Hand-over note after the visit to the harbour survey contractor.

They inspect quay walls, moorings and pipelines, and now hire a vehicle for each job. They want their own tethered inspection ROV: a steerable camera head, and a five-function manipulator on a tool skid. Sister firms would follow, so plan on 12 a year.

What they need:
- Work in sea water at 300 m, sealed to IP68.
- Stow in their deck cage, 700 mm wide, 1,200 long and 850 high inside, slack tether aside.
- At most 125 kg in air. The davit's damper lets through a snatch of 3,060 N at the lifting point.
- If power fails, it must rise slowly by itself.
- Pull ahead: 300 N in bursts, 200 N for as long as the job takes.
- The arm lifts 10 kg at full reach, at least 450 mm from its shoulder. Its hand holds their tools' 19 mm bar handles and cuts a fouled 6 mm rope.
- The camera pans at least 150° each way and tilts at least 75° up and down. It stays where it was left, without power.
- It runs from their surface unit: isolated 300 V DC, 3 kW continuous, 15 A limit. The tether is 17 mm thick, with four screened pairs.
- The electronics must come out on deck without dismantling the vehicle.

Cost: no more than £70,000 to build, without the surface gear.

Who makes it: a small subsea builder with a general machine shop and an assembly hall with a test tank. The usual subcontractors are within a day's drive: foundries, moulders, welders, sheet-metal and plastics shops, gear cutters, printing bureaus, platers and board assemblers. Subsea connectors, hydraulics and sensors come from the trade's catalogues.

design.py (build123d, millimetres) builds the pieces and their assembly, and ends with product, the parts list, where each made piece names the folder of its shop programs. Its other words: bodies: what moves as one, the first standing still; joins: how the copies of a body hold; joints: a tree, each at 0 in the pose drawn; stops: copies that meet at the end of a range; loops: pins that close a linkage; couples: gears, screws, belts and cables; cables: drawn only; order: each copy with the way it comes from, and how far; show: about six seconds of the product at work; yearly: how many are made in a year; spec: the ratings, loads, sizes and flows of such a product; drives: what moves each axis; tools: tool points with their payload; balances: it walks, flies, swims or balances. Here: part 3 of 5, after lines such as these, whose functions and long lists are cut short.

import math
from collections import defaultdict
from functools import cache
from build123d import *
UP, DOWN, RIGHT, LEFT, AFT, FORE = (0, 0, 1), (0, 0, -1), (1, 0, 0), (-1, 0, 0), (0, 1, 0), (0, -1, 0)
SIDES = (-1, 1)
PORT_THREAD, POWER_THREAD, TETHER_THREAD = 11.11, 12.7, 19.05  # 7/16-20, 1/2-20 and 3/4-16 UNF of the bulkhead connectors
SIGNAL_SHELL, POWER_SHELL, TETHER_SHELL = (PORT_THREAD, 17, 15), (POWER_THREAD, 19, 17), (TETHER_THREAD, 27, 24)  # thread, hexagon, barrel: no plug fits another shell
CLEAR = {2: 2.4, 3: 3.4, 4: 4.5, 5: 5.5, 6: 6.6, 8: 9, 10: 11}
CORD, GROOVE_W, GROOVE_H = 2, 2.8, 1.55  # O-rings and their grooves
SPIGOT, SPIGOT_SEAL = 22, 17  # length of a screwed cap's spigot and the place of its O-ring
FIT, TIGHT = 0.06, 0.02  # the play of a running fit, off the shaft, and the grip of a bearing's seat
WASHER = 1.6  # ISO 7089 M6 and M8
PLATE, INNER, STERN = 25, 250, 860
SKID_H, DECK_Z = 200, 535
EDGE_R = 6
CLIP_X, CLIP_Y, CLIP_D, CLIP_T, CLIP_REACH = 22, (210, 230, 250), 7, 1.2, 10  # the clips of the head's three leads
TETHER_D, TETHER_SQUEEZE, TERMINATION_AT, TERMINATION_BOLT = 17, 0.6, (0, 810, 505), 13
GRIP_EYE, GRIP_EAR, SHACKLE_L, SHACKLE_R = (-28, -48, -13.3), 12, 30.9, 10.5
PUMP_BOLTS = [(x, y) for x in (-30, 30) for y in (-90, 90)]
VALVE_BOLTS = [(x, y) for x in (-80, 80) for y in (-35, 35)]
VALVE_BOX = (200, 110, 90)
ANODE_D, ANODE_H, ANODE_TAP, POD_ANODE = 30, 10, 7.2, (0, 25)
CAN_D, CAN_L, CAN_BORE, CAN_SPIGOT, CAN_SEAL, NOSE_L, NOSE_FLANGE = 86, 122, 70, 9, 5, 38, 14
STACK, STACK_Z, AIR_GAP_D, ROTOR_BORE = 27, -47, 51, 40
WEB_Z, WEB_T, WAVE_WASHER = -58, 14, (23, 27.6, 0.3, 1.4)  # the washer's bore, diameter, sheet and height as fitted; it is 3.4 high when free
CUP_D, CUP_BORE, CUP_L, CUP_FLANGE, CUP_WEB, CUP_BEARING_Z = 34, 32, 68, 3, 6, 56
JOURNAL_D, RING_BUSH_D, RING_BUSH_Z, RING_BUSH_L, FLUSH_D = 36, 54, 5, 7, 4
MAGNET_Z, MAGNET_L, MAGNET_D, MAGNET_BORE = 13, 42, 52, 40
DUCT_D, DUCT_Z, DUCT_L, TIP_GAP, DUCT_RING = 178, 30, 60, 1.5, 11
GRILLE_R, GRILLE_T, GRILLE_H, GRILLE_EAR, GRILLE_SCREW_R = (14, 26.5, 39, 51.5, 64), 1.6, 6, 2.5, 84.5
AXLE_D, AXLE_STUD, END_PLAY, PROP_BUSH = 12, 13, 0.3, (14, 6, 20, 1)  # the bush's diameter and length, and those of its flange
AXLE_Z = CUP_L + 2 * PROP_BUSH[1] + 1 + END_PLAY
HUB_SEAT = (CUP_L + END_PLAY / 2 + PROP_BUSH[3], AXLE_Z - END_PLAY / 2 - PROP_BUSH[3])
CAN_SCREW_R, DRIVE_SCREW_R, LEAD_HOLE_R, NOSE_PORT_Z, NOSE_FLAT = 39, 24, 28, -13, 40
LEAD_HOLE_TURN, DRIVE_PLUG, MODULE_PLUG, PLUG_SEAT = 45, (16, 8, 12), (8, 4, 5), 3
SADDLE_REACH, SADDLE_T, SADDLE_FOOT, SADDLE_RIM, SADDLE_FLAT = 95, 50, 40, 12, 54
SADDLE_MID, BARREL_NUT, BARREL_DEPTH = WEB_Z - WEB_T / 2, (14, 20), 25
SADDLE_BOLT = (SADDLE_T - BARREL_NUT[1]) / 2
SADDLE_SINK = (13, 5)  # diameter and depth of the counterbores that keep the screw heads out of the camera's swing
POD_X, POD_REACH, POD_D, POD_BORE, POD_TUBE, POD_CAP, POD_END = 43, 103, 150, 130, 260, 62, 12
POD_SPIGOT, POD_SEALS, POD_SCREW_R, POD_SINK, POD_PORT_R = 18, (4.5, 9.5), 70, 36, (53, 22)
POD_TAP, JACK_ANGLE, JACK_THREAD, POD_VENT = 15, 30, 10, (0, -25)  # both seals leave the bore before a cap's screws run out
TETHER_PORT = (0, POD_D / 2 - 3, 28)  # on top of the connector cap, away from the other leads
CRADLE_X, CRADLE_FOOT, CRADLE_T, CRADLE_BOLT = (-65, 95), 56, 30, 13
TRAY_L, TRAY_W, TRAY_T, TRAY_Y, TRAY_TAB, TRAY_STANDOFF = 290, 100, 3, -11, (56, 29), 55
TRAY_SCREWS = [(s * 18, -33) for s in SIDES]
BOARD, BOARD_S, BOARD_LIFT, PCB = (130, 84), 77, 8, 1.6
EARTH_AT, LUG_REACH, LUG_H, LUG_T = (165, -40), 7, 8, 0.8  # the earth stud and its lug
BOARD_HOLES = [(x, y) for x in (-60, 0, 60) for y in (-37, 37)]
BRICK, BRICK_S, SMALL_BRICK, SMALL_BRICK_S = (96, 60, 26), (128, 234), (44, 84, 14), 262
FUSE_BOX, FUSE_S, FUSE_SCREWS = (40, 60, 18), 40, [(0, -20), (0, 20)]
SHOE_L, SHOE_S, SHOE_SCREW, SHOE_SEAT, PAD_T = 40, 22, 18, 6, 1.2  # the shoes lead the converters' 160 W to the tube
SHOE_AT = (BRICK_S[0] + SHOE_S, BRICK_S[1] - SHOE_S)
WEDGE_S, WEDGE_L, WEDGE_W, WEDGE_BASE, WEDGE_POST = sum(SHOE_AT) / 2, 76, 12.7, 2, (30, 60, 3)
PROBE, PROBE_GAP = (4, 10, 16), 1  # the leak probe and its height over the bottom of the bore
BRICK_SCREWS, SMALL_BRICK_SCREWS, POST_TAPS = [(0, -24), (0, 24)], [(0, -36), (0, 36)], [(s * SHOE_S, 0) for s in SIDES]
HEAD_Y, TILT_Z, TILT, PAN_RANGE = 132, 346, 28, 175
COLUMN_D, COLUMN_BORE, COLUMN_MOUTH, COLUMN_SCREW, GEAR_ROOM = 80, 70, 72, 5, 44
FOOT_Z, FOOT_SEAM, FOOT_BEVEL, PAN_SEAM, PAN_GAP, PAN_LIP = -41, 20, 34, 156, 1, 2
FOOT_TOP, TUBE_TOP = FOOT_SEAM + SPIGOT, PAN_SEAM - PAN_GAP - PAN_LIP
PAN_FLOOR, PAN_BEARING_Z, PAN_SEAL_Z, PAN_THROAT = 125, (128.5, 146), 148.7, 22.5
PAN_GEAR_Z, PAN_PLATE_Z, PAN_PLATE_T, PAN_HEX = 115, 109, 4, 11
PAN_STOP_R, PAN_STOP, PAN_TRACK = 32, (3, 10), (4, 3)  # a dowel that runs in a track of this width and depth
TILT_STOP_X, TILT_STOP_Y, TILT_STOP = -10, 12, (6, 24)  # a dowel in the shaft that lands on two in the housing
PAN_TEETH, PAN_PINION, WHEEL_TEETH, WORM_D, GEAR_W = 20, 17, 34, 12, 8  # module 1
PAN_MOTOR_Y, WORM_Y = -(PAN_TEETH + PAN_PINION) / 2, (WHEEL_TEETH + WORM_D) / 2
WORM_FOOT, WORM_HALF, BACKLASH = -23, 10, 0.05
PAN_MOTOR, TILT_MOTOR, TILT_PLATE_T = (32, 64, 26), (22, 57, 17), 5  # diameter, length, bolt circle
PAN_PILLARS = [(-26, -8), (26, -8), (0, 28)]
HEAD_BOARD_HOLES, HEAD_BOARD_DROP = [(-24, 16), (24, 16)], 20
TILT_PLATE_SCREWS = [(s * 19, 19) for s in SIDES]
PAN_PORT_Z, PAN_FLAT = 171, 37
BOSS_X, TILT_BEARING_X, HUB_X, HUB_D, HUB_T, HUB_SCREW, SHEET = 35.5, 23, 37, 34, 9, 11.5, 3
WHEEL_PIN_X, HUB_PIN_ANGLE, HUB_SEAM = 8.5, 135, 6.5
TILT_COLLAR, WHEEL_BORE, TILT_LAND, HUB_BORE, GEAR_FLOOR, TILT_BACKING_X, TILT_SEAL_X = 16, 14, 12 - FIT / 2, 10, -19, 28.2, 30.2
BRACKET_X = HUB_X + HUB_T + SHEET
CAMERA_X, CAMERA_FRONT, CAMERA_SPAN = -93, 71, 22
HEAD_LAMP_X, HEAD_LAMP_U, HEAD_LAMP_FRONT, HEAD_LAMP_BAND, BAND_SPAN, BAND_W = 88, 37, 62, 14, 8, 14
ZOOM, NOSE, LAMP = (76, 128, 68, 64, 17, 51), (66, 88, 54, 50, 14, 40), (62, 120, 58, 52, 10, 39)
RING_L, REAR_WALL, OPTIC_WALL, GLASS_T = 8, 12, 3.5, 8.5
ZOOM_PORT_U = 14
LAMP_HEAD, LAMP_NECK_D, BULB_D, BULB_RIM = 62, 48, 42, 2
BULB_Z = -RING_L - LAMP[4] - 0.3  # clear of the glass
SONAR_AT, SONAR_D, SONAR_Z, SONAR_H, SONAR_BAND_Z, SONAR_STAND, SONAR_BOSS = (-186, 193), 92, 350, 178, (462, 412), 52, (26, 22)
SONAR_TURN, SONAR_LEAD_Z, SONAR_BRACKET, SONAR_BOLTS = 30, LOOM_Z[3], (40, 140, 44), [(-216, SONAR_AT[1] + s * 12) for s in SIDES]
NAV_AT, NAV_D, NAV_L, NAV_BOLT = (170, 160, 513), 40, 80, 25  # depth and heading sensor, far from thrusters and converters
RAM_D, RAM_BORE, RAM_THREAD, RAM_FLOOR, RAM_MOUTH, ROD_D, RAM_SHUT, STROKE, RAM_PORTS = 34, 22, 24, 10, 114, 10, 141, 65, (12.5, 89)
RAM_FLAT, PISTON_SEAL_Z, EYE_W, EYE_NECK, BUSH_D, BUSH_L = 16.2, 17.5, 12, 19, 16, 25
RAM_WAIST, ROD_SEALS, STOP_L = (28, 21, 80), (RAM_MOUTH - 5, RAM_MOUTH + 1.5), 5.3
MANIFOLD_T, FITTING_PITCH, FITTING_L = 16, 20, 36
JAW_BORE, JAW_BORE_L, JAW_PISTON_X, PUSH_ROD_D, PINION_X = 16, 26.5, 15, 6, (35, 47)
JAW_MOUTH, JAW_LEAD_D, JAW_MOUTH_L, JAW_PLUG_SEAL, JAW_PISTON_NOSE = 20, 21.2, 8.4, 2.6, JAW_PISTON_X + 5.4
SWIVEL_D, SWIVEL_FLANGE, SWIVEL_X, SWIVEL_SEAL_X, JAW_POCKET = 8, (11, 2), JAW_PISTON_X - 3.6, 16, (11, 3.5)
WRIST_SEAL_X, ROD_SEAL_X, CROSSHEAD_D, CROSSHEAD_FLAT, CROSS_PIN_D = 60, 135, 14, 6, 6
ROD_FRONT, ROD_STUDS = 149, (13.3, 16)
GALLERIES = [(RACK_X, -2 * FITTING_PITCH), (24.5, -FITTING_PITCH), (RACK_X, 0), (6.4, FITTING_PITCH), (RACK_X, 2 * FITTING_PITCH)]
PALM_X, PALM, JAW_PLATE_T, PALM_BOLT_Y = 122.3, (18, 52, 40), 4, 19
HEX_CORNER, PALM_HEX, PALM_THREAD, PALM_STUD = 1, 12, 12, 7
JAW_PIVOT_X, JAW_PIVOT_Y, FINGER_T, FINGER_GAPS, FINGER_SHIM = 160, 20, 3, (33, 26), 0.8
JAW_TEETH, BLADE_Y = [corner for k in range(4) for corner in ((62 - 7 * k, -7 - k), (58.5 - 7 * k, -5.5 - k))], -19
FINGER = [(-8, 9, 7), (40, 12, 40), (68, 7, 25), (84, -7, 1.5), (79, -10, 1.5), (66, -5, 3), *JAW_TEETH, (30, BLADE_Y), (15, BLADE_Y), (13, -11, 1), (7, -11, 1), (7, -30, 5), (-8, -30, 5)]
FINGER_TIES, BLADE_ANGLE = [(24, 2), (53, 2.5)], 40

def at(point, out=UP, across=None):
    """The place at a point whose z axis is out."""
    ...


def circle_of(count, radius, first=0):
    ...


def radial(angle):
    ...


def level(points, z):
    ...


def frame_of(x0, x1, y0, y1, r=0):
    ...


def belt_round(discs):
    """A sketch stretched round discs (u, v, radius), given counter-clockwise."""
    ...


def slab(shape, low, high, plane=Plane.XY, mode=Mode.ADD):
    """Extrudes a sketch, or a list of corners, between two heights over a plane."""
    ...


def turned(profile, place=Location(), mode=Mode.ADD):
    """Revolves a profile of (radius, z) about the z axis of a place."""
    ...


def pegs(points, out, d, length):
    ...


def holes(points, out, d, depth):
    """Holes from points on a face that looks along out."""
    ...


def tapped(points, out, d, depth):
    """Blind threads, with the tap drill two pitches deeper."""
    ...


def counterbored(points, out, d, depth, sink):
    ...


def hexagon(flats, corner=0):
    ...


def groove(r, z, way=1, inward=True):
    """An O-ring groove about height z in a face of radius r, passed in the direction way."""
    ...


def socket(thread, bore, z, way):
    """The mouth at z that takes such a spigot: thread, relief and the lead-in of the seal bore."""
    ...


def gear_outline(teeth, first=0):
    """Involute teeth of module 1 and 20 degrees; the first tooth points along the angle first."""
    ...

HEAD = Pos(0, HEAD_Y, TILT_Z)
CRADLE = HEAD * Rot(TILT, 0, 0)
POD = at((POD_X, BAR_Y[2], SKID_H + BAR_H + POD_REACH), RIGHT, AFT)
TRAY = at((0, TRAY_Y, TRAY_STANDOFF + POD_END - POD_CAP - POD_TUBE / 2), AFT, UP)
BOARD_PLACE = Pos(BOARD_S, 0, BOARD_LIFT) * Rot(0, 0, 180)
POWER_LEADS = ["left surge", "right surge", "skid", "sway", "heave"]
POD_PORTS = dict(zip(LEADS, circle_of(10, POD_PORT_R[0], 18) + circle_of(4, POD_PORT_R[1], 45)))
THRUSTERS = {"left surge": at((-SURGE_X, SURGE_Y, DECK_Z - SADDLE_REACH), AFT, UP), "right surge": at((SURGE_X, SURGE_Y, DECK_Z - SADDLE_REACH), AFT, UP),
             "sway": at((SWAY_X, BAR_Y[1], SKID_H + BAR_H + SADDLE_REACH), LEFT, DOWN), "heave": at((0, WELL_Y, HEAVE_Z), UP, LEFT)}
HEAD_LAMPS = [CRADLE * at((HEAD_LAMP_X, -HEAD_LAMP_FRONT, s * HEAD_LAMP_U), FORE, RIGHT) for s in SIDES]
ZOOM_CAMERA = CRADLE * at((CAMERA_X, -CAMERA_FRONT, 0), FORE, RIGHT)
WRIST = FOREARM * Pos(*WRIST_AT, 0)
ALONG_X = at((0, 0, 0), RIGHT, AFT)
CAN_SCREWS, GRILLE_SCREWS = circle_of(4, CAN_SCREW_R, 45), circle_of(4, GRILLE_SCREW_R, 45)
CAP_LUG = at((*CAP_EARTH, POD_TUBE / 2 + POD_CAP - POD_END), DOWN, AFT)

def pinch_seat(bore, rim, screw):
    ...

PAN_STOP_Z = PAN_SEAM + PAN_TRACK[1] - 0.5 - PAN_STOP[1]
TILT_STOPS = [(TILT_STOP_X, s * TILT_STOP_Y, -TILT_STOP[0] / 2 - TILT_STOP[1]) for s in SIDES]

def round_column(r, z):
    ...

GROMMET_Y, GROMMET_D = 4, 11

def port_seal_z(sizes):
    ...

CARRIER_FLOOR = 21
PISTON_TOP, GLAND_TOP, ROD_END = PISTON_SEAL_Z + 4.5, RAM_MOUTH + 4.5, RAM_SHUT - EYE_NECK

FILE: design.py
def make_jaw_plug():
    r, nose, (pocket, floor) = (JAW_MOUTH - FIT) / 2, JAW_BORE / 2 - 0.5, JAW_POCKET
    with BuildPart() as plug:
        turned([(0, 0), (r, 0), *groove(r, JAW_PLUG_SEAL), (r, 4.8), (r - 0.3, 5.2), (nose, 5.2), (nose, JAW_MOUTH_L), (pocket / 2, JAW_MOUTH_L), (pocket / 2, floor), (0, floor)])  # its nose stops the piston
        holes([(nose, 0, GALLERIES[3][0])], RIGHT, 1.5, 3)  # lets the oil into the pocket
    return plug.part


def make_jaw_piston():
    """It stands still in the block while the rod turns with the hand: it lies loose between the swivel's flange and a washer."""
    p, b, recess, floor = (JAW_BORE - FIT) / 2, SWIVEL_D / 2, SWIVEL_FLANGE[0] / 2 + 0.3, JAW_PISTON_NOSE - SWIVEL_FLANGE[1]
    with BuildPart() as piston:
        turned([(b, JAW_PISTON_X - 3.5), (p, JAW_PISTON_X - 3.5), *groove(p, JAW_PISTON_X), (p, JAW_PISTON_X + 3), (p - 0.3, JAW_PISTON_X + 3.5), (p - 0.8, JAW_PISTON_X + 3.5),
                (p - 0.8, JAW_PISTON_NOSE), (recess, JAW_PISTON_NOSE), (recess, floor), (b, floor)])
        turned(frame_of(0, b + 1.15, SWIVEL_SEAL_X - 1.05, SWIVEL_SEAL_X + 1.05), mode=Mode.SUBTRACT)
    return piston.part


def make_swivel_sleeve():
    r, (flange, thick) = (SWIVEL_D - FIT) / 2, SWIVEL_FLANGE
    with BuildPart() as sleeve:
        turned([(2.5, SWIVEL_X), (r - 0.3, SWIVEL_X), (r, SWIVEL_X + 0.8), (r, JAW_PISTON_NOSE - thick), (flange / 2, JAW_PISTON_NOSE - thick), (flange / 2, JAW_PISTON_NOSE), (2.5, JAW_PISTON_NOSE)])
    return sleeve.part


def make_push_rod():
    r = (PUSH_ROD_D - FIT) / 2
    stud = lambda z, way, length: [(r, z + way * -0.6), (r - 0.2, z), (1.9, z), (1.9, z + way * 1.6), (2.5, z + way * 1.6), (2.5, z + way * (length - 0.6)), (1.9, z + way * length), (0, z + way * length)]
    with BuildPart() as rod:
        turned([*stud(JAW_PISTON_NOSE, -1, ROD_STUDS[0])[::-1], *stud(ROD_FRONT, 1, ROD_STUDS[1])])
    return rod.part


def make_crosshead():
    mid, end = (FINGER_GAPS[1] + FINGER_SHIM) / 2 - 0.3, FINGER_GAPS[0] / 2 + FINGER_T
    half = [(CROSSHEAD_D / 2, mid), (CROSS_PIN_D / 2, mid), (CROSS_PIN_D / 2, end - 0.3), (CROSS_PIN_D / 2 - 0.3, end), (0, end)]
    with BuildPart() as crosshead:
        turned([*half, *[(r, -z) for r, z in half[::-1]]])
        holes([(CROSSHEAD_D / 2, 0, 0)], RIGHT, 5, CROSSHEAD_D)
        holes([(-CROSSHEAD_D / 2, 0, 0)], LEFT, 10, CROSSHEAD_D / 2 - CROSSHEAD_FLAT)
    return crosshead.part


def make_palm():
    length, wide, high = PALM
    with BuildPart() as palm:
        slab(frame_of(0, length, -wide / 2, wide / 2), -high / 2, high / 2)
        slab(hexagon(PALM_HEX + FIT), 0, length, Plane.YZ, Mode.SUBTRACT)
        for s in SIDES:
            tapped([(length / 2, t * PALM_BOLT_Y, s * high / 2) for t in SIDES], (0, 0, s), 5, 10)
    return palm.part


def make_jaw_plate():
    x, y = JAW_PIVOT_X - PALM_X, PALM[1] / 2
    with BuildPart() as plate:
        slab([(0, -y, 2), (x + 10, -y - 5, 10), (x + 10, y + 5, 10), (0, y, 2)], 0, JAW_PLATE_T)
        slab(frame_of(PALM[0] + 2, x - 5, -12, 12, 3), 0, JAW_PLATE_T, mode=Mode.SUBTRACT)
        holes([(PALM[0] / 2, s * PALM_BOLT_Y, JAW_PLATE_T) for s in SIDES], UP, CLEAR[5], JAW_PLATE_T)
        holes([(x, s * JAW_PIVOT_Y, JAW_PLATE_T) for s in SIDES], UP, CLEAR[6], JAW_PLATE_T)
    return plate.part

def make_finger():
    with BuildPart() as finger:
        slab(FINGER, 0, FINGER_T)
        holes([(0, 0, FINGER_T)], UP, 10.25, FINGER_T)
        holes(level(FINGER_TIES, FINGER_T), UP, CLEAR[3], FINGER_T)
        slab(belt_round([(0, y - JAW_PIVOT_Y, CROSS_PIN_D / 2 + 0.12) for y in (1, -3)]), 0, FINGER_T, mode=Mode.SUBTRACT)
        slab([(BLADE_Y, 0.2), (BLADE_Y + (FINGER_T - 0.2) / math.tan(math.radians(BLADE_ANGLE)), FINGER_T), (BLADE_Y, FINGER_T)], 10, 45, Plane.YZ, Mode.SUBTRACT)  # rope cutter
    return finger.part


def make_mirrored_finger():
    """The other plate of each finger, so that both pairs of blades pass flat to flat."""
    plate = make_finger()
    with BuildPart() as finger:
        mirror(plate, Plane.XY.offset(FINGER_T / 2))
    return finger.part


# ---- Bought parts

@cache
def make_screw(kind, d, length):
    wide, high = {"ISO4762": {2: (3.8, 2), 3: (5.5, 3), 4: (7, 4), 5: (8.5, 5), 6: (10, 6), 8: (13, 8)}, "ISO7380": {3: (5.7, 1.65), 4: (7.6, 2.2), 6: (10.5, 3.3)},
                  "ISO4017": {5: (8, 3.5), 6: (10, 4), 8: (13, 5.3), 10: (16, 6.4)}, "ISO4026": {3: (0, 0), 6: (0, 0)}, "ISO10642": {6: (13.44, 0)}}[kind][d]
    tip = min(0.12 * d, 0.6)
    shank = [(0, -length), (d / 2 - tip, -length), (d / 2, tip - length), *([(d / 2, (d - wide) / 2), (wide / 2, 0)] if kind == "ISO10642" else [(d / 2, 0)])]
    heads = {"ISO4762": [(wide / 2, 0), (wide / 2, 0.9 * high), (0.45 * wide, high), (0, high)], "ISO7380": [(wide / 2, 0), (wide / 2, 0.2 * high), (0.42 * wide, 0.6 * high), (0.27 * wide, high), (0, high)]}
    with BuildPart() as screw:
        turned(shank + heads.get(kind, [(0, 0)]))
        if kind == "ISO4017":
            slab(hexagon(wide), 0, high)
        else:
            slab(hexagon({"ISO4762": 0.8, "ISO7380": 0.65, "ISO10642": 0.65, "ISO4026": 0.5}[kind] * d), 0.45 * high if high else -d / 2, high, mode=Mode.SUBTRACT)
    return screw.part


def make_tapping_screw(d, length):
    with BuildPart() as screw:
        turned([(0, -length), (0.1 * d, -length), (d / 2, 0.8 * d - length), (d / 2, 0), (0.95 * d, 0), (0.95 * d, 0.5 * d), (0.6 * d, 0.83 * d), (0, 0.83 * d)])
        for u, v in ((0.5 * d, 0.1 * d), (0.1 * d, 0.5 * d)):
            slab(frame_of(-u, u, -v, v), 0.4 * d, d, mode=Mode.SUBTRACT)
    return screw.part


@cache
def make_nut(d, flats, high, collar=0):
    with BuildPart() as nut:
        slab(hexagon(flats), 0, high)
        if collar:
            pegs([(0, 0, high)], UP, 0.92 * flats, collar)
        holes([(0, 0, 0)], DOWN, d, high + collar)
    return nut.part


@cache
def make_standoff(length, stud=0, d=3, flats=5.5, depth=6.5):
    with BuildPart() as standoff:
        slab(hexagon(flats), 0, length)
        holes([(0, 0, length)], UP, d, depth)
        if stud:
            pegs([(0, 0, 0)], DOWN, d, stud)
        else:
            holes([(0, 0, 0)], DOWN, d, depth)
    return standoff.part


def make_dowel(d, length):
    r = (d + TIGHT) / 2
    with BuildPart() as dowel:
        turned([(0, 0), (r - 0.2, 0), (r, 0.6), (r, length - 0.6), (r - 0.2, length), (0, length)])
    return dowel.part


def make_wave_washer():
    bore, d, sheet, high = WAVE_WASHER
    rise = (high - sheet) / 2
    rims = [Edge.make_spline([radial(a) * rim / 2 + (0, 0, rise + rise * math.cos(math.radians(3 * a))) for a in range(0, 360, 10)], periodic=True) for rim in (bore, d)]
    with BuildPart() as washer:
        extrude(Face.make_surface_from_curves(*rims), amount=sheet, dir=UP)
    return washer.part


@cache
def make_pin(d, length):
    with BuildPart() as pin:
        turned([(0, 0), (0.4 * d, 0), (d / 2, 0.1 * d), (d / 2, length - 4), (d / 2 + 0.04, length - 3.5), (d / 2 + 0.04, length - 0.1 * d), (0.4 * d, length), (0, length)])  # the knurl as a band
    return pin.part


@cache
def make_o_ring(bore, cord=CORD):
    with BuildPart() as ring:
        Torus((bore + cord) / 2, cord / 2)
    return ring.part


BEARINGS = {"6001": (12, 28, 8), "608": (8, 22, 7), "3203": (17, 40, 17.5), "6801": (12, 21, 5), "688": (8, 16, 5)}


def make_bearing_ring(number, outer):
    bore, d, width = BEARINGS[number]
    race = bore + 0.32 * (d - bore)
    r, wall, play = (race / 2 + 0.05, d / 2, 0.03) if outer else (race / 2, bore / 2, 0)
    with BuildPart() as ring:
        turned([(wall, 0), (r, 0), (r, 0.3 * width - play), (r + 0.5, 0.3 * width - play), (r + 0.5, 0.7 * width + play), (r, 0.7 * width + play), (r, width), (wall, width)])
    return ring.part


@cache
def make_lip_seal(bore, d, width):
    r, h = bore / 2, (d - bore) / 2
    with BuildPart() as seal:
        turned([(r + u * h, v * width) for u, v in ((0.25, 0), (1, 0), (1, 1), (0.75, 1), (0.7, 0.35), (0.45, 0.35), (0.35, 0.95), (0.15, 0.95), (0, 0.8), (0, 0.6))])
    return seal.part


def make_grommet():
    r, t = GROMMET_D / 2, PAN_PLATE_T
    with BuildPart() as grommet:
        turned([(r - 0.8, -1), (r + 0.9, -1), (r + 0.9, 0), (r, 0), (r, t), (r + 0.9, t), (r + 0.9, t + 1), (r - 0.8, t + 1)])
    return grommet.part


def make_circlip(bore, d, thick, gap):
    with BuildPart() as clip:
        turned(frame_of(bore / 2, d / 2, 0, thick))
        slab(frame_of(-gap / 2, gap / 2, 0, d), 0, thick, mode=Mode.SUBTRACT)
    return clip.part


def make_stator():
    r, b = CAN_BORE / 2, AIR_GAP_D / 2
    with BuildPart() as stator:
        turned([(b, 0), (b + 1.3, 0), (b + 2, -5), (r - 3, -5), (r - 2, 0), (r, 0), (r, STACK), (r - 2, STACK), (r - 3, STACK + 5), (b + 2, STACK + 5), (b + 1.3, STACK), (b, STACK)])
    return stator.part


DRIVE_H = 18


def keyed(size):
    """The section of an inner plug, with one corner cut off."""
    x, y = size[0] / 2, size[1] / 2
    return [(-x, -y), (x, -y), (x, y / 2), (x - y / 2, y), (-x, y)]


def make_inner_plug(size):
    with BuildPart() as plug:
        slab(keyed([side + TIGHT for side in size]), -size[2], PLUG_SEAT)
    return plug.part


def make_motor_drive():
    with BuildPart() as drive:
        pegs([(0, 0, 0)], DOWN, 66, DRIVE_H)
        counterbored([(s * DRIVE_SCREW_R, 0, -DRIVE_H) for s in SIDES], DOWN, 4, DRIVE_H, DRIVE_H - 4)
        slab(keyed(DRIVE_PLUG), -DRIVE_H, PLUG_SEAT - DRIVE_H, mode=Mode.SUBTRACT)
    return drive.part


def make_propeller_bush():
    d, length, flange, thick = PROP_BUSH
    with BuildPart() as bush:
        turned([(AXLE_D / 2 + 0.5, -thick), (flange / 2, -thick), (flange / 2, 0), (d / 2 + TIGHT, 0), (d / 2 + TIGHT, length - thick), (AXLE_D / 2, length - thick), (AXLE_D / 2, 0.5 - thick)])
    return bush.part


def make_barrel_nut():
    d, length = BARREL_NUT
    with BuildPart() as nut:
        Cylinder(d / 2, length)
        holes([(d / 2, 0, 0)], RIGHT, 8, d)
        slab(frame_of(-d, d, -0.8, 0.8), length / 2 - 2, length / 2, mode=Mode.SUBTRACT)
    return nut.part


def make_relief_valve():
    with BuildPart() as valve:
        turned([(1.5, -12), (PORT_THREAD / 2, -12), (PORT_THREAD / 2, 0), (7, 0), (7, 11, 1), (0, 11), (0, 4), (1.5, 4)])
        slab(hexagon(17), 0, SOCKET_HEX)
    return valve.part


def make_gear_motor(sizes, boss, shaft, screw):
    d, length, circle = sizes
    with BuildPart() as motor:
        turned([(0, -length), (d / 2 - 1, -length), (d / 2 - 1, 8 - length), (d / 2 - 0.3, 8 - length), (d / 2 - 0.3, -0.55 * length), (d / 2, -0.55 * length), (d / 2, 0), (boss / 2, 0), (boss / 2, 2), (0, 2)])
        holes([(0, 0, 2)], UP, shaft + 0.1, 10)
        holes([(s * circle / 2, 0, 0) for s in SIDES], UP, screw, 5)
    return motor.part


def make_pan_pinion():
    low = PAN_GEAR_Z - PAN_PLATE_Z - 0.5
    with BuildPart() as pinion:
        pegs([(0, 0, -7.9)], UP, 6, low + 7.9)
        slab(gear_outline(PAN_PINION, -90), low, low + GEAR_W)
    return pinion.part


def make_tilt_motor_shaft():
    with BuildPart() as shaft:
        pegs([(0, 0, -7.9)], UP, 4, 25)
        slab(frame_of(-2, 2, 1.5, 2), 9, 18, mode=Mode.SUBTRACT)
    return shaft.part


SOCKET_HEX, PLUG_L, ANGLE_PLUG, POWER_PLUG, CAMERA_PLUG, TETHER_PLUG = 6, 48, (22, 38), (24, 38), (36, 44), (32, 58)


def make_socket(shell):
    thread, flats, barrel = shell
    with BuildPart() as connector:
        turned([(0, -12), (thread / 2, -12), (thread / 2, 0), (barrel / 2, 0), (barrel / 2, 22), (0, 22)])
        slab(hexagon(flats), 0, SOCKET_HEX)
    return connector.part


def make_plug(shell):
    b = shell[2] / 2
    with BuildPart() as plug:
        turned([(b, SOCKET_HEX), (b + 3.5, SOCKET_HEX), (b + 3.5, 32), (7, 34), (5, PLUG_L), (0, PLUG_L), (0, 22), (b, 22)])
    return plug.part


@cache
def make_angle_plug(d, length, shell=SIGNAL_SHELL, outlet=10):
    b = shell[2] / 2
    with BuildPart() as plug:
        turned([(b, SOCKET_HEX), (d / 2, SOCKET_HEX), (d / 2, length, d / 5), (0, length), (0, 22), (b, 22)])
        pegs([(0, 0, length - d / 2.5)], AFT, outlet, d / 2 + 8)
    return plug.part


def make_lead_clip():
    r = CLIP_D / 2 + CLIP_T
    with BuildPart() as clip:
        pegs([(-5, 0, -r)], RIGHT, 2 * r, 10)
        slab(frame_of(-5, 5, -CLIP_REACH - 5, 0), -2 * CLIP_T, 0)
        holes([(5, 0, -r)], RIGHT, CLIP_D, 10)
        holes([(0, -CLIP_REACH, 0)], UP, CLEAR[4], 2 * CLIP_T)
    return clip.part


def make_navigation_sensor():
    r, half, foot = NAV_D / 2, NAV_L / 2, DECK_Z - NAV_AT[2]
    with BuildPart() as sensor:
        turned([(0, -half), (r, -half, 3), (r, half, 3), (0, half)], ALONG_X)
        slab(frame_of(5 - half, half - 5, -8, 8, 3), 0, foot)
        pegs([(0, 0, 0)], AFT, 12, r + 12)
        holes([(s * NAV_BOLT, 0, foot) for s in SIDES], UP, 6, 10)
    return sensor.part


def make_hose_fitting():
    with BuildPart() as fitting:
        turned([(1, -5), (2.5, -5), (2.5, 0), (3.5, 0), (3.5, 18), (4, 18), (4, FITTING_L), (1, FITTING_L)])
        slab(hexagon(8), 0, 4)
        slab(hexagon(11), 7, 17)
        holes([(0, 0, FITTING_L)], UP, 2, FITTING_L + 5)
    return fitting.part


BANJO_Z, BANJO_L = 6, 30


def make_banjo_fitting():
    with BuildPart() as fitting:
        turned([(0, -5), (2.5, -5), (2.5, 0), (4.8, 0), (4.8, 11), (0, 11)])
        slab(hexagon(8), 11, 14)
        pegs([(0, 0, BANJO_Z)], RIGHT, 8, BANJO_L)
        holes([(0, 0, -5)], DOWN, 2, BANJO_Z + 7)
        holes([(BANJO_L, 0, BANJO_Z)], RIGHT, 2.4, BANJO_L)
    return fitting.part


def make_anode():
    with BuildPart() as anode:
        turned([(0, -6), (2.5, -6), (2.5, 0), (ANODE_D / 2, 0), (ANODE_D / 2, ANODE_H, 6), (0, ANODE_H)])
        slab(hexagon(5), ANODE_H - 4, ANODE_H, mode=Mode.SUBTRACT)
    return anode.part


def make_band_clamp(d, reach, span, wide=BAND_W, shift=0, screw=58):
    """shift: from the foot to the middle of the band; screw: the angle at which its worm stands."""
    r = d / 2
    with BuildPart() as clamp:
        pegs([(0, 0, shift - wide / 2)], UP, d + 2, wide)
        slab(frame_of(r - 1, reach, -span - 5, span + 5), -BAND_W / 2, BAND_W / 2)
        with Locations(Rot(0, 0, screw) * Pos(r + 5, 0, 0) * Rot(90, 0, 0)):
            Cylinder(4.6, 18)
            Cylinder(3.5, 26)
        holes([(0, 0, shift + wide / 2)], UP, d, wide)
        holes([(reach, s * span, 0) for s in SIDES], RIGHT, 4, 6)
    return clamp.part


def make_sonar():
    r, (boss, drop) = SONAR_D / 2, SONAR_BOSS
    with BuildPart() as sonar:
        turned([(0, -drop), (boss / 2, -drop, 4), (boss / 2, 0, 3), (r - 1, 0, 10), (r - 1, 40), (r, 41), (r, 84), (r - 1, 85), (r, 86), (r, SONAR_H, 3), (0, SONAR_H)])
        pegs([(0, 0, SONAR_LEAD_Z - SONAR_Z)], AFT, 18, r + 14)
    return sonar.part


def make_converter(size, screws, cooler_screws=()):
    with BuildPart() as converter:
        slab(frame_of(-size[0] / 2, size[0] / 2, -size[1] / 2, size[1] / 2, 2), 0, size[2])
        holes(level(screws, 0), DOWN, 4, 7)
        for point in level(cooler_screws, size[2]):
            holes([point], UP, 4, 7)
    return converter.part


def make_termination():
    with BuildPart() as termination:
        turned([(0, -60), (6, -60), (17, -35), (17, 30), (10, 60), (0, 60)], at((0, 0, 0), AFT))
        slab(frame_of(-10, 10, -24, 24, 5), 0, DECK_Z - TERMINATION_AT[2])
        holes([(0, s * TERMINATION_BOLT, DECK_Z - TERMINATION_AT[2]) for s in SIDES], UP, 8, 22)
    return termination.part


PUMP_D, PUMP_L, PUMP_DROP = 90, 280, 65
PUMP_SOCKET, VALVE_SOCKETS = (0, PUMP_L / 2, -PUMP_DROP - 28), [(x, 4 - VALVE_BOX[1] / 2, -68) for x in (-60, 10)]


def make_power_pack():
    r, half = PUMP_D / 2, PUMP_L / 2
    with BuildPart() as pack:
        turned([(0, -half), (r, -half, 8), (r, half - 70), (r - 6, half - 70), (r - 6, half - 60), (r, half - 60), (r, half), (0, half)], at((0, 0, -PUMP_DROP), AFT))
        for y in {y for _, y in PUMP_BOLTS}:
            slab(frame_of(-40, 40, y - 9, y + 9), -PUMP_DROP, 0)
        holes(level(PUMP_BOLTS, 0), UP, 8, 22)
        holes([PUMP_SOCKET], AFT, POWER_THREAD, 14)
    return pack.part


def make_valve_pack():
    w, l, h = VALVE_BOX
    with BuildPart() as pack:
        slab(frame_of(-w / 2, w / 2, -l / 2, l / 2, 4), -h / 2, 0)
        slab(frame_of(4 - w / 2, w / 2 - 4, 4 - l / 2, l / 2 - 4, 12), -h, -h / 2)
        holes(level(VALVE_BOLTS, 0), UP, 8, 22)
        holes(VALVE_SOCKETS, FORE, POWER_THREAD, 14)
    return pack.part


BLADDER_L = 150


def make_compensator():
    with BuildPart() as compensator:
        turned([(0, 0), (12, 0), (12, 100), (34, 100, 6), (34, 100 + BLADDER_L, 6), (0, 100 + BLADDER_L)])
        holes([(0, 0, 0)], DOWN, 8, 18)
    return compensator.part


def make_shackle():
    with BuildPart() as shackle:
        with BuildLine() as bow:
            FilletPolyline((-11, 0, 0), (-11, 0, -SHACKLE_L), (11, 0, -SHACKLE_L), (11, 0, 0), radius=SHACKLE_R)
        with BuildSketch(Plane((-11, 0, 0))):
            Circle(3.5)
        sweep(path=bow.line)
        pegs([(-15, 0, 0), (7.2, 0, 0)], RIGHT, 16, 7.8)
        holes([(15, 0, 0)], RIGHT, 8, 15)
        holes([(-15, 0, 0)], LEFT, 8.4, 15)
    return shackle.part


def make_shackle_pin():
    with BuildPart() as pin:
        turned([(0, -31), (4, -31), (4, 0), (6, 0), (6, 2), (0, 2)])
        slab([(-5, 2), (5, 2), (6, 13, 5), (-6, 13, 5)], -2, 2, Plane.XZ)
    return pin.part


def make_cable_tie(discs):
    u, v, r = discs[0]
    with BuildPart() as tie:
        slab(belt_round([(u, v, r + 1) for u, v, r in discs]), -1.5, 1.5)
        slab(frame_of(u - r - 4.5, u - r - 0.2, v - 2.5, v + 2.5), -2.5, 2.5)
        slab(belt_round(discs), -1.5, 1.5, mode=Mode.SUBTRACT)
    return tie.part


def strut_section(width, lead=0):
    u, v = PLATE / 2 - EDGE_R, width / 2 - EDGE_R
    return [(-u, -v, EDGE_R), (u, -v, EDGE_R), (u, v, EDGE_R), (-u, v, EDGE_R)] + [(-(PLATE + lead) / 2, 0, lead / 2)] * (lead > 0)


STRUT_RAKE, POST_W, STRUT_W, STERN_POST_W, STERN_TIE_Z, HOSE_TIE_AT = 40.8, 41.8, 47.8, 60, 300, (11, -36, 0)
POST_TIES, STRUT_TIES = [(160, 340), (167, 332)], [(349.5, 387.5), (411.5, 315.5)]
HOOK_AT, HOOK_YAW, HOOK_RISE, HOOK_EYE = (164, -44, -8), 3.2, 27, (-14, 0, 0)
HOOK_TIES = {"Hook tie": (*JAW_TEETH[-1], 2.8), "Front hook tie": (*JAW_TEETH[1], 2.1)}  # the gullet, and the radius of the tie round it


def make_hook_tie(gullet):
    """A break-away tie round the hook's shank and a plate of the inner finger; it lies in a gullet of the teeth."""
    (x, y, z), plate = HOOK_AT, (FINGER_GAPS[1] + FINGER_SHIM + FINGER_T) / 2
    run = JAW_PIVOT_X + gullet[0] - x
    shank = (y + run * math.tan(math.radians(HOOK_YAW)) + 1, z + run * math.tan(math.radians(HOOK_RISE)), 11.4)
    return make_cable_tie([shank, (-JAW_PIVOT_Y - gullet[1], plate, gullet[2])])


def make_hook():
    with BuildPart() as hook:
        with BuildLine() as spine:
            shank = Line((0, 0), (72, 0))
            bend = JernArc(shank @ 1, shank % 1, 21, -195)
            point = Line(bend @ 1, bend @ 1 + (bend % 1) * 34)
        with BuildSketch(Plane.YZ):
            Circle(9)
        sweep(path=Wire([shank, bend]))
        turned([(0, 0), (9, 0), (4.5, 36, 3), (0, 36)], at(point @ 0, point % 0))
        with Locations(HOOK_EYE):
            Torus(13, 4.5)
    return hook.part


# ---- Where each copy goes, on which body, and in which order

PLACES, BODIES, JOINS, JOINTS, STOPS, LOOPS, DRIVES, COUPLES, CABLES = defaultdict(list), defaultdict(list, frame=[]), [], [], [], [], [], [], []


def spot(place, x=0, y=0, z=0):
    return (place * Pos(x, y, z)).position


def heading(place, way):
    return spot(place, *way) - place.position


def listed(vector):
    return [round(c, 5) for c in vector]


class Bench:
    """A sub-assembly: its place, its body and its steps in their order."""

    def __init__(self, name, place=Location(), body="frame"):
        self.name, self.place, self.body, self.steps = name, place, body, []

    def copy(self, piece, place, body=None):
        PLACES[piece].append(self.place * place)
        name = f"{piece}-{len(PLACES[piece])}"
        BODIES[body or self.body].append(name)
        return name

    def step(self, copies, way, travel=300):
        """way: the side that the copies come from, a list of moves from their place outward, or how they are formed in place."""
        step = {"put": copies}
        if isinstance(way, str):
            step["in_place"] = way
        elif isinstance(way, list):
            step["path"] = [listed(heading(self.place, move)) for move in way]
        elif way:
            step |= {"from": listed(heading(self.place, way)), "travel": travel}
        self.steps.append(step)

    def put(self, piece, place=Location(), way=None, body=None, **joins):
        name = self.copy(piece, place, body)
        JOINS.extend([name, other, kind] for kind, other in joins.items())
        self.step([name], way)
        return name

    def fasten(self, piece, points, out, body=None):
        names = [self.copy(piece, at(p, out), body) for p in points]
        self.step(names, out, 150)
        return names

    def bolt(self, piece, points, out):
        """Screws on washers."""
        self.fasten("Washer " + piece.split()[-1].split("x")[0], points, out)
        self.fasten(piece, [Vector(p) + Vector(out) * WASHER for p in points], out)

    def pinch(self, place, bore):
        """The screw that draws a slit ring shut, and the nut that locks it and backs the plastic thread."""
        x, y, _ = pinch_seat(bore, SADDLE_RIM, 6)
        self.bolt("Cap screw M6x45", [spot(place, x, y)], tuple(heading(place, AFT)))
        self.bolt("Lock nut M6", [spot(place, x, -y)], tuple(heading(place, FORE)))

    def barrel_nuts(self, end):
        """One from each face of a foot that ends at x = end."""
        for s in SIDES:
            self.put("Barrel nut", at((end - BARREL_DEPTH, 0, s * SADDLE_BOLT), (0, 0, s), RIGHT), (0, 0, s))

    def seal(self, size, place, body=None):
        return self.put(f"O-ring {size}", place, "opened", body)  # stretched or folded into its groove

    def bearing(self, number, place, way, shaft_body, housing_body):
        rings = [self.copy(f"Bearing {number} inner", place, shaft_body), self.copy(f"Bearing {number} outer", place, housing_body)]
        self.step(rings, way)
        return rings

    def mount(self, other, way):
        self.steps.append({"group": other.name, "steps": other.steps})
        self.step(["@" + other.name], way, 500)

    def connector(self, place, plug="Plug", socket="Bulkhead connector"):
        out = tuple(heading(place, UP))
        return self.put(plug, place, out, press=self.put(socket, place, out))  # pushed on and held by its screwed sleeve


def seat(bearings, shaft, *housings):
    """Presses bearings on a shaft and into their housings; None lets the outer ring slide."""
    for (inner, outer), housing in zip(bearings, housings * 2):
        JOINS.append([inner, shaft, "press"])
        if housing:
            JOINS.append([outer, housing, "press"])


def joint(name, on, moves, place, axis=UP, kind="hinge", **more):
    JOINTS.append({"name": name, "type": kind, "on": on, "moves": moves, "at": listed(place.position), "axis": listed(heading(place, axis)), **more})


POWER = ("Power plug", "Power connector")
NOSE_TURN = {"left surge": 90, "right surge": -90, "sway": -90, "heave": 0}
NOSE_PORT = at((NOSE_FLAT, 0, NOSE_PORT_Z - CAN_L), RIGHT)


def build_thruster(name):
    place, spin = THRUSTERS[name], f"{name} propeller"
    rotor = Bench(f"{name} rotor", place, spin)
    shaft = rotor.put("Motor shaft")
    magnets = rotor.put("Motor rotor", Pos(0, 0, STACK_Z - 2), UP, glue=shaft)
    rotor.put("Coupling inner", Pos(0, 0, MAGNET_Z), UP, glue=shaft)
    bearings = [rotor.bearing("6001", Pos(0, 0, WEB_Z - 8), DOWN, spin, "frame"), rotor.bearing("608", Pos(0, 0, CUP_BEARING_Z), UP, spin, "frame")]
    screw = Bench(f"{name} screw", place, spin)
    propeller = screw.put("Propeller")
    screw.put("Coupling outer", Pos(0, 0, MAGNET_Z), DOWN, glue=propeller)
    screw.put("Ring bush", Pos(0, 0, RING_BUSH_Z), DOWN, glue=propeller)
    screw.put("Propeller bush", Pos(0, 0, HUB_SEAT[0]), DOWN, press=propeller)
    screw.put("Propeller bush", at((0, 0, HUB_SEAT[1]), DOWN), UP, press=propeller)
    tail, nose = Bench(f"{name} tail", place), Bench(f"{name} nose", place * Rot(0, 0, NOSE_TURN[name]))
    tail.put("Coupling cup")
    tail.seal("66x2", Pos(0, 0, -CAN_SEAL))
    nose.put("Thruster nose", Pos(0, 0, -CAN_L))
    nose.seal("66x2", Pos(0, 0, CAN_SEAL - CAN_L))
    nose.connector(NOSE_PORT, *POWER)
    nose.fasten("Anode", [(0, 0, -CAN_L - NOSE_L)], DOWN)
    unit = Bench(f"{name} thruster", place)
    can = unit.put("Thruster can")
    stator = unit.put("Motor stator", Pos(0, 0, STACK_Z), UP, glue=can)
    drive = unit.put("Motor drive", Pos(0, 0, WEB_Z - WEB_T), DOWN)
    unit.fasten("Cap screw M4x12", [(s * DRIVE_SCREW_R, 0, WEB_Z - WEB_T - 4) for s in SIDES], DOWN)
    unit.put("Wave washer", Pos(0, 0, WEB_Z - 8 - WAVE_WASHER[3]), UP)
    unit.mount(rotor, UP)
    unit.mount(tail, UP)
    unit.put("Drive plug", Pos(0, 0, WEB_Z - WEB_T - DRIVE_H), DOWN, press=drive)  # on the connector's lead, with the nose held beside the can
    unit.mount(nose, DOWN)
    for k, piece in enumerate(("Lock washer M4", "Cap screw M4x25")):  # the teeth join the can to the nose's anode
        unit.fasten(piece, level(CAN_SCREWS, -CAN_L - NOSE_FLANGE - k * LUG_T), DOWN)
    saddle = Bench(f"{name} saddle", place * Pos(0, 0, SADDLE_MID))
    saddle.put("Thruster saddle", clamp=can)
    saddle.barrel_nuts(SADDLE_REACH)
    unit.mount(saddle, UP)
    for s in SIDES:
        unit.bolt("Button screw M6x20", [(0, s * (SADDLE_FLAT - SADDLE_SINK[1]), SADDLE_MID)], (0, s, 0))
    unit.pinch(Pos(0, 0, SADDLE_MID), CAN_D)
    unit.put("Duct", Location(), UP)
    unit.fasten("Cap screw M4x25", level(CAN_SCREWS, CUP_FLANGE + DUCT_RING), UP)
    unit.mount(screw, UP)
    unit.put("Large washer M8", Pos(0, 0, AXLE_Z), UP)
    unit.put("Lock nut M8", Pos(0, 0, AXLE_Z + 2), UP)
    unit.put("Duct grille", Pos(0, 0, DUCT_Z + DUCT_L), UP)
    unit.fasten("Tapping screw 2.9x9.5", level(GRILLE_SCREWS, DUCT_Z + DUCT_L + GRILLE_EAR), UP)
    seat(bearings, shaft, None)
    joint(name, "frame", spin, place)  # rotor and propeller are one body, as the coupling's magnets lock them up to 3.5 N m
    DRIVES.append({"joint": name, "by": [stator, magnets], "rated": 1.8, "peak": 2.5, "speed": 14400})
    return unit


PROBE_PLACE = Pos(SHOE_AT[0] - SHOE_L / 2, 0, PROBE_GAP - POD_BORE / 2 - TRAY_Y)
TETHER_SOCKET = Pos(0, 0, POD_TUBE / 2) * at(TETHER_PORT, AFT, RIGHT)


def build_pod():
    """The tray stands on the connector cap and is wired on the bench. It slides in, is wedged from the far end, and the other cap closes the tube."""
    end, floor = POD_TUBE / 2, POD_TUBE / 2 + POD_CAP - POD_END
    lid, rack = Bench("blank end", POD), Bench("connector end", POD * Rot(0, 180, 0))
    for bench, cap in ((lid, "Tray cap"), (rack, "Connector cap")):
        bench.put(cap, Pos(0, 0, end))
        for s in POD_SEALS:
            bench.seal("126x2", Pos(0, 0, end - s))
    lid.fasten("Anode", [(*POD_ANODE, end + POD_CAP)], UP)
    lid.fasten("Relief valve", [(*POD_VENT, end + POD_CAP)], UP)
    for lead, (x, y) in POD_PORTS.items():
        rack.connector(Pos(x, y, end + POD_CAP), *(POWER if lead in POWER_LEADS else ()))
    rack.connector(TETHER_SOCKET, "Tether plug", "Tether connector")
    rack.put("Lock washer M4", CAP_LUG, DOWN)
    rack.put("Earth lug", CAP_LUG * Pos(0, 0, LUG_T), DOWN)
    rack.put("Cap screw M4x8", CAP_LUG * Pos(0, 0, 2 * LUG_T), DOWN)
    rack.fasten("Standoff M5x55", level(TRAY_SCREWS, floor), DOWN)
    rack.place = POD * TRAY
    rack.put("Tray", Location(), RIGHT)
    rack.fasten("Cap screw M5x12", [(TRAY_T, x, y - TRAY_Y) for x, y in TRAY_SCREWS], RIGHT)
    rack.put("Converter 24 V", Pos(SMALL_BRICK_S, 0, 0), UP)  # its 25 W pass through the tray and the case beneath to a shoe
    rack.fasten("Cap screw M4x8", [(SMALL_BRICK_S + x, y, -TRAY_T) for x, y in SMALL_BRICK_SCREWS], DOWN)
    rack.put("Fuse box", Pos(FUSE_S, 0, -TRAY_T) * Rot(180, 0, 0), DOWN)
    rack.fasten("Cap screw M4x8", [(FUSE_S + x, y, 0) for x, y in FUSE_SCREWS], UP)
    for s, shoe_s in zip(BRICK_S, SHOE_AT):
        rack.put("Converter 48 V", Pos(s, 0, -TRAY_T) * Rot(180, 0, 0), DOWN)
        rack.fasten("Cap screw M4x8", [(s + x, y, 0) for x, y in BRICK_SCREWS], UP)
        axis = at((shoe_s, 0, -TRAY_Y), RIGHT, AFT)
        shoe = rack.put("Heat shoe", axis, DOWN)
        rack.fasten("Cap screw M4x12", [(shoe_s, t * SHOE_SCREW, -TRAY_T - BRICK[2] - SHOE_SEAT) for t in SIDES], DOWN)
        rack.put("Gap pad", axis, DOWN, glue=shoe)
    rack.put("Leak probe", PROBE_PLACE, DOWN, glue="Heat shoe-1")
    posts = [(BOARD_S + x, y) for x, y in BOARD_HOLES]
    rack.fasten("Standoff M3x8", level(posts, 0), UP)
    rack.put("Control board", BOARD_PLACE, [(0, 0, 10), (20, 0, 0), (0, 0, 100)])
    rack.fasten("Cap screw M3x6", level(posts, BOARD_LIFT + PCB), UP)
    rack.put("Wedge post", Pos(WEDGE_S, 0, WEDGE_POST[1] / 2), UP)
    rack.put("Wedge lock", Pos(WEDGE_S, 0, WEDGE_POST[1]), UP)  # 400 N, which squeezes both pads with 80 kPa
    rack.fasten("Cap screw M4x70", [(s, 0, WEDGE_POST[1] + WEDGE_BASE) for s in SHOE_AT], UP)
    rack.put("Lock washer M4", Pos(*EARTH_AT, 0), UP)
    rack.put("Earth lug", Pos(*EARTH_AT, LUG_T), UP)
    rack.fasten("Cap screw M4x12", [(*EARTH_AT, -TRAY_T)], DOWN)
    rack.fasten("Nut M4", [(*EARTH_AT, 2 * LUG_T)], UP)
    pod = Bench("pod", POD)
    tube = pod.put("Pod tube")
    for s, cap, x in zip(SIDES, (rack, lid), CRADLE_X):
        cradle, out = Pos(0, 0, x - POD_X) * Rot(0, 0, -90), (0, 0, s)
        pod.put("Pod cradle", cradle, out, clamp=tube)
        pod.pinch(cradle, POD_D)
        pod.mount(cap, out)
        for k, piece in enumerate(("Lock washer M4", "Cap screw M4x40")):  # the teeth cut through the anodising: the screws earth the tube and both caps, and join them to the anode
            pod.fasten(piece, level(circle_of(6, POD_SCREW_R), s * (end + POD_CAP - POD_SINK + k * LUG_T)), out)
    return pod


def rear_port(sizes, u=0, turn=0):
    return at((0, u, -sizes[1]), DOWN, RIGHT) * Rot(0, 0, turn)


ZOOM_MODULE, NOSE_MODULE = (34, 48, 34, 20), (25, 18, 22, 12)  # side, length, lens diameter, lens length


def make_camera_module(side, length, lens, lens_l):
    with BuildPart() as module:
        slab(frame_of(-side / 2, side / 2, -side / 2, side / 2, 3), 0, length)
        turned([(0, length), (lens / 2, length), (lens / 2, length + lens_l), (lens / 2 - 2, length + lens_l), (lens / 4, length + lens_l - 4), (0, length + lens_l - 3)])
        holes([(s * 10, 0, 0) for s in SIDES], DOWN, 3, 6)
        slab(keyed(MODULE_PLUG), 0, PLUG_SEAT, mode=Mode.SUBTRACT)
    return module.part


def build_camera(kind, sizes, place, body, plug, u=0, turn=0):
    floor = REAR_WALL - sizes[1]
    insert = Bench(f"{kind} insert", place, body)
    carrier = insert.put(f"{kind} carrier", Pos(0, 0, floor))
    module = insert.put(f"{kind} module", Pos(0, 0, floor + CARRIER_FLOOR), UP)
    insert.fasten("Cap screw M3x8", [(s * 10, 0, floor + CARRIER_FLOOR - 3) for s in SIDES], DOWN)
    insert.put("Module plug", Pos(0, 0, floor + CARRIER_FLOOR), DOWN, press=module)
    camera = Bench(f"{kind} camera", place, body)
    camera.housing = camera.put(f"{kind} housing")
    camera.connector(rear_port(sizes, u, turn), plug)  # screwed in first, while its lead hangs free out of the mouth
    camera.mount(insert, UP)
    JOINS.append([carrier, camera.housing, "glue"])  # silicone, which peels for service
    camera.seal(f"{sizes[3] - 1}x2", Pos(0, 0, port_seal_z(sizes)))
    camera.put(f"{kind} port", Pos(0, 0, -RING_L - sizes[4]), UP)
    camera.put(f"{kind} ring", Location(), UP)
    return camera


def build_lamp(name, place, body, plug, turn):
    z = -RING_L - LAMP[4]
    burner = Bench(f"{name} bulb", place, body)
    bulb = burner.put("Bulb", Pos(0, 0, BULB_Z))
    burner.put("Lamp holder", Pos(0, 0, BULB_Z - BULB_L), DOWN, press=bulb)
    lamp = Bench(name, place, body)
    lamp.housing = lamp.put("Lamp housing")
    lamp.connector(rear_port(LAMP, 0, turn), plug)  # screwed in first; its leads reach the holder in front of the mouth
    lamp.mount(burner, UP)
    JOINS.append([bulb, lamp.housing, "glue"])  # heat-proof silicone, which peels when the bulb is changed
    lamp.seal("51x2", Pos(0, 0, port_seal_z(LAMP)))
    lamp.put("Lamp glass", Pos(0, 0, z), UP)
    lamp.put("Lamp liner", Pos(0, 0, z + GLASS_T), UP)
    lamp.put("Lamp ring", Location(), UP)
    return lamp


BULB_L = 38


def make_bulb():
    r = BULB_D / 2
    with BuildPart() as bulb:
        turned([(r - 2.5, 0), (r, 0), (r, -BULB_RIM), (r - 2, -BULB_RIM), (15, -18, 25), (7, -28), (7, -BULB_L), (0, -BULB_L), (0, -8), (3.5, -8, 3), (3.5, -25), (6, -25), (13.5, -17, 22)])
        pegs([(s * 2.65, 0, -BULB_L) for s in SIDES], DOWN, 1.5, 6)  # GU5.3 pins
    return bulb.part


def make_lamp_holder():
    with BuildPart() as holder:
        pegs([(0, 0, 0)], DOWN, 17, 10)
        holes([(s * 2.65, 0, 0) for s in SIDES], UP, 1.5, 7)
    return holder.part


HEAD_LAMP_TURN, ZOOM_TURN = (90, 90), -90
HEAD_BOARD_Z = PAN_PLATE_Z - HEAD_BOARD_DROP - PCB

def build_head():
    motor = Bench("pan motor", HEAD, "column")
    motor.put("Pan plate", Pos(0, 0, PAN_PLATE_Z))
    motor.put("Grommet", Pos(0, GROMMET_Y, PAN_PLATE_Z), UP)
    pan_drive = [motor.copy(piece, Pos(0, PAN_MOTOR_Y, PAN_PLATE_Z), body) for piece, body in (("Pan motor", "column"), ("Pan pinion", "pan pinion"))]
    motor.step(pan_drive, DOWN)
    motor.fasten("Cap screw M3x8", [(s * PAN_MOTOR[2] / 2, PAN_MOTOR_Y, PAN_PLATE_Z + PAN_PLATE_T) for s in SIDES], UP)
    pan = Bench("pan unit", HEAD, "column")
    housing = pan.put("Pan housing")
    pan.seal("66x2", Pos(0, 0, TUBE_TOP - SPIGOT_SEAL))
    bearing = pan.bearing("3203", Pos(0, 0, PAN_BEARING_Z[0]), DOWN, "frame", "column")  # at 300 m the sea presses the spindle in with 1150 N
    pan.put("Bore circlip", Pos(0, 0, PAN_BEARING_Z[0] - 1.8), DOWN, snap=housing)
    pan.put("Pan seal", Pos(0, 0, PAN_SEAL_Z), UP, press=housing)
    pan_stop = pan.put("Dowel 3x10", Pos(0, -PAN_STOP_R, PAN_STOP_Z), UP, press=housing)
    spindle = pan.put("Pan spindle", Location(), UP, "frame")
    seat([bearing], spindle, housing)
    STOPS.extend({"joint": "pan", "at": s * PAN_RANGE, "between": [pan_stop, spindle]} for s in SIDES)
    pan.put("Circlip", Pos(0, 0, PAN_BEARING_Z[0] - 1.05), DOWN, "frame", snap=spindle)
    gear = pan.put("Pan gear", Pos(0, 0, PAN_GEAR_Z), DOWN, "frame", glue=spindle)
    pan.fasten("Pan pillar", level(PAN_PILLARS, PAN_FLOOR), DOWN)
    pan.mount(motor, DOWN)
    pan.fasten("Cap screw M4x25", level(PAN_PILLARS, PAN_PLATE_Z), DOWN)
    pan.fasten("Standoff M3x20", level(HEAD_BOARD_HOLES, PAN_PLATE_Z), DOWN)
    pan.put("Head board", Pos(0, 0, HEAD_BOARD_Z), DOWN)
    pan.fasten("Cap screw M3x6", level(HEAD_BOARD_HOLES, HEAD_BOARD_Z), DOWN)
    pan.body = "frame"
    pan.connector(at((0, PAN_FLAT, PAN_PORT_Z), AFT))

    drive = Bench("tilt drive", HEAD * Pos(0, WORM_Y, 0), "column")
    drive.put("Tilt plate", Pos(0, -WORM_Y, FOOT_TOP))
    tilt_drive = [drive.copy(piece, Pos(0, 0, FOOT_TOP + TILT_PLATE_T) * Rot(180, 0, 0), body) for piece, body in (("Tilt motor", "column"), ("Tilt motor shaft", "worm"))]
    drive.step(tilt_drive, UP)
    drive.fasten("Cap screw M2x6", [(s * TILT_MOTOR[2] / 2, 0, FOOT_TOP + 2.3) for s in SIDES], DOWN)
    spindle = Bench("worm shaft", drive.place, "worm")
    worm = spindle.put("Worm", Rot(0, 0, -90))
    worm_bearings = [spindle.bearing("688", Pos(0, 0, z), way, "worm", "column") for z, way in ((WORM_FOOT, DOWN), (FOOT_TOP - 5, UP))]
    drive.mount(spindle, DOWN)
    drive.fasten("Set screw M3x5", [(0, -6.5, FOOT_TOP - 9)], FORE, "worm")

    head = Bench("head", HEAD, "column")
    foot = head.put("Tilt housing")
    head.seal("66x2", Pos(0, 0, FOOT_SEAM + SPIGOT_SEAL))
    posts = [head.put("Dowel 6x24", Pos(point), UP, press=foot) for point in TILT_STOPS]
    wheel = head.put("Worm wheel", ALONG_X, UP, "cradle")
    head.mount(drive, UP)
    head.steps[-1]["aside"] = {wheel: [0, -3, 0]}
    head.fasten("Cap screw M4x12", level(TILT_PLATE_SCREWS, FOOT_TOP + TILT_PLATE_T), UP)
    seat(worm_bearings, worm, None)
    shaft = head.put("Tilt shaft", ALONG_X, LEFT, "cradle")
    head.put("Pin 3x20", Pos(WHEEL_PIN_X, 0, -10), UP, "cradle", press=wheel)
    lean = heading(CRADLE, UP)
    tilt_stop = head.put("Dowel 6x24", at(lean * -TILT_COLLAR / 2 + (TILT_STOP_X, 0, 0), lean), [tuple(lean * (TILT_COLLAR + 1)), (0, 0, 100)], "cradle", press=shaft)
    STOPS.extend({"joint": "tilt", "at": -90 * s - TILT, "between": [tilt_stop, post]} for s, post in zip(SIDES, posts))
    for s in SIDES:
        out = (s, 0, 0)
        seat([head.bearing("6801", at((s * TILT_BEARING_X, 0, 0), out), out, "cradle", "column")], shaft, foot)
        head.put("Seal washer", at((s * TILT_BACKING_X, 0, 0), out), out)
        head.put("Tilt seal", at((s * TILT_SEAL_X, 0, 0), out), out, press=foot)
    head.put("Column tube", Location(), UP)
    head.mount(pan, UP)
    for point, out in round_column(COLUMN_D / 2 - 2, FOOT_SEAM + COLUMN_SCREW) + round_column(COLUMN_D / 2 - 2, TUBE_TOP - COLUMN_SCREW):
        head.fasten("Button screw M3x8", [point], out)
    head.place, head.body = CRADLE, "cradle"
    camera = build_camera("Zoom", ZOOM, ZOOM_CAMERA, "cradle", "Camera plug", ZOOM_PORT_U, ZOOM_TURN)
    camera.put("Camera band", Pos(0, 0, -CAMERA_FRONT), UP, clamp=camera.housing)
    lamps = [build_lamp(f"head lamp {k + 1}", place, "cradle", "Black angle plug", turn) for k, (place, turn) in enumerate(zip(HEAD_LAMPS, HEAD_LAMP_TURN))]
    for lamp in lamps:
        lamp.put("Lamp band", Pos(0, 0, -HEAD_LAMP_FRONT - HEAD_LAMP_BAND) * Rot(0, 180, 0), DOWN, clamp=lamp.housing)
    for s, piece, riders, screws in ((-1, "Camera bracket", [camera], [(0, t * CAMERA_SPAN) for t in SIDES]),
                                     (1, "Lamp bracket", lamps, [(HEAD_LAMP_BAND, t * HEAD_LAMP_U + u * BAND_SPAN) for t in SIDES for u in SIDES])):
        out, inner = (s, 0, 0), s * (HUB_X + HUB_T)
        wing = Bench(piece.lower(), CRADLE, "cradle")
        hub = wing.put("Tilt hub", at((s * HUB_X, 0, 0), out, AFT))
        wing.put(piece, at((inner, 0, 0), out, AFT), out)
        wing.fasten("Cap screw M4x12", [(s * BRACKET_X, t * HUB_SCREW, 0) for t in SIDES], out)
        for rider in riders:
            wing.mount(rider, out)
        wing.fasten("Cap screw M4x8", [(inner, y, z) for y, z in screws], (-s, 0, 0))
        head.mount(wing, out)
        way = heading(ALONG_X, radial(s * HUB_PIN_ANGLE))
        head.put("Pin 3x32", at(way * -HUB_D / 2 + (s * (HUB_X + HUB_T / 2), 0, 0), way), tuple(way), press=hub)
    joint("pan", "frame", "column", HEAD * Pos(0, 0, PAN_SEAM), range=[-PAN_RANGE, PAN_RANGE])
    joint("tilt", "column", "cradle", HEAD, RIGHT, range=[-90 - TILT, 90 - TILT])
    joint("pan pinion", "column", "pan pinion", HEAD * Pos(0, PAN_MOTOR_Y, PAN_PLATE_Z))
    joint("worm", "column", "worm", drive.place)
    COUPLES.extend([{"follows": "pan pinion", "drive": "pan", "ratio": PAN_TEETH / PAN_PINION, "between": [pan_drive[1], gear]},
                    {"follows": "worm", "drive": "tilt", "ratio": -WHEEL_TEETH, "between": [worm, wheel]}])
    DRIVES.extend([{"joint": "pan", "by": pan_drive, "rated": 5, "peak": 7, "speed": 20}, {"joint": "tilt", "by": tilt_drive, "rated": 6, "peak": 8, "speed": 16}])
    return head


def build_ram(name, on, to, pivot, eye, axis, fittings, inner_stops=0, outer_stops=0):
    """A cylinder hung on the body on, whose rod is pinned to the body to. Rings on the rod shorten its stroke to the joint's range."""
    place, out = at(pivot, eye - pivot, axis), (eye - pivot).length - RAM_SHUT
    piston = Bench(f"{name} piston", place * Pos(0, 0, out), f"{name} rod")
    rod = piston.put("Ram rod")
    plunger = piston.put("Ram piston", Location(), DOWN)  # screwed on with thread sealant
    piston.seal("18.5x2", Pos(0, 0, PISTON_SEAL_Z))
    for k in range(inner_stops):
        piston.put("Stop ring", Pos(0, 0, PISTON_TOP + k * STOP_L), UP, glue=rod)  # retaining compound
    gland = Bench(f"{name} gland", place, f"{name} barrel")
    gland.put("Ram gland")
    gland.seal("18.5x2", Pos(0, 0, RAM_MOUTH - SPIGOT_SEAL))
    for z in ROD_SEALS:
        gland.seal("9.5x2", Pos(0, 0, z))
    ram = Bench(f"{name} ram", place, f"{name} barrel")
    ram.pair = [ram.put("Ram barrel"), plunger]
    ram.put("Trunnion bush", at((-BUSH_L / 2, 0, 0), RIGHT), RIGHT, press=ram.pair[0])
    ram.mount(piston, UP)
    ram.mount(gland, UP)
    for k in range(outer_stops, 0, -1):
        ram.put("Stop ring", Pos(0, 0, ROD_END + out - k * STOP_L), UP, piston.body, glue=rod)
    ram.put("Rod eye", Pos(0, 0, RAM_SHUT + out), UP, piston.body)
    ram.ports = [at((0, RAM_FLAT, z), AFT, UP) * Rot(0, 0, turn) for z, turn in zip(RAM_PORTS, fittings)]
    for port in ram.ports:
        ram.put("Banjo fitting", port, AFT)
    shut = max(0, outer_stops * STOP_L - (ROD_END - GLAND_TOP))
    joint(f"{name} trunnion", on, ram.body, place, RIGHT)
    joint(f"{name} stroke", ram.body, piston.body, place * Pos(0, 0, RAM_MOUTH), kind="slide", range=[round(shut - out, 2), round(STROKE - inner_stops * STOP_L - out, 2)])
    LOOPS.append({"between": [piston.body, to], "at": listed(eye), "axis": list(axis)})
    RAM_OUTLETS[name] = [place * port * Pos(BANJO_L, 0, BANJO_Z) for port in ram.ports]
    return ram


RAM_OUTLETS = {}
HOOK = WRIST * Pos(HOOK_AT) * Rot(0, 0, HOOK_YAW) * Rot(90, 0, 0) * Rot(0, 0, HOOK_RISE)
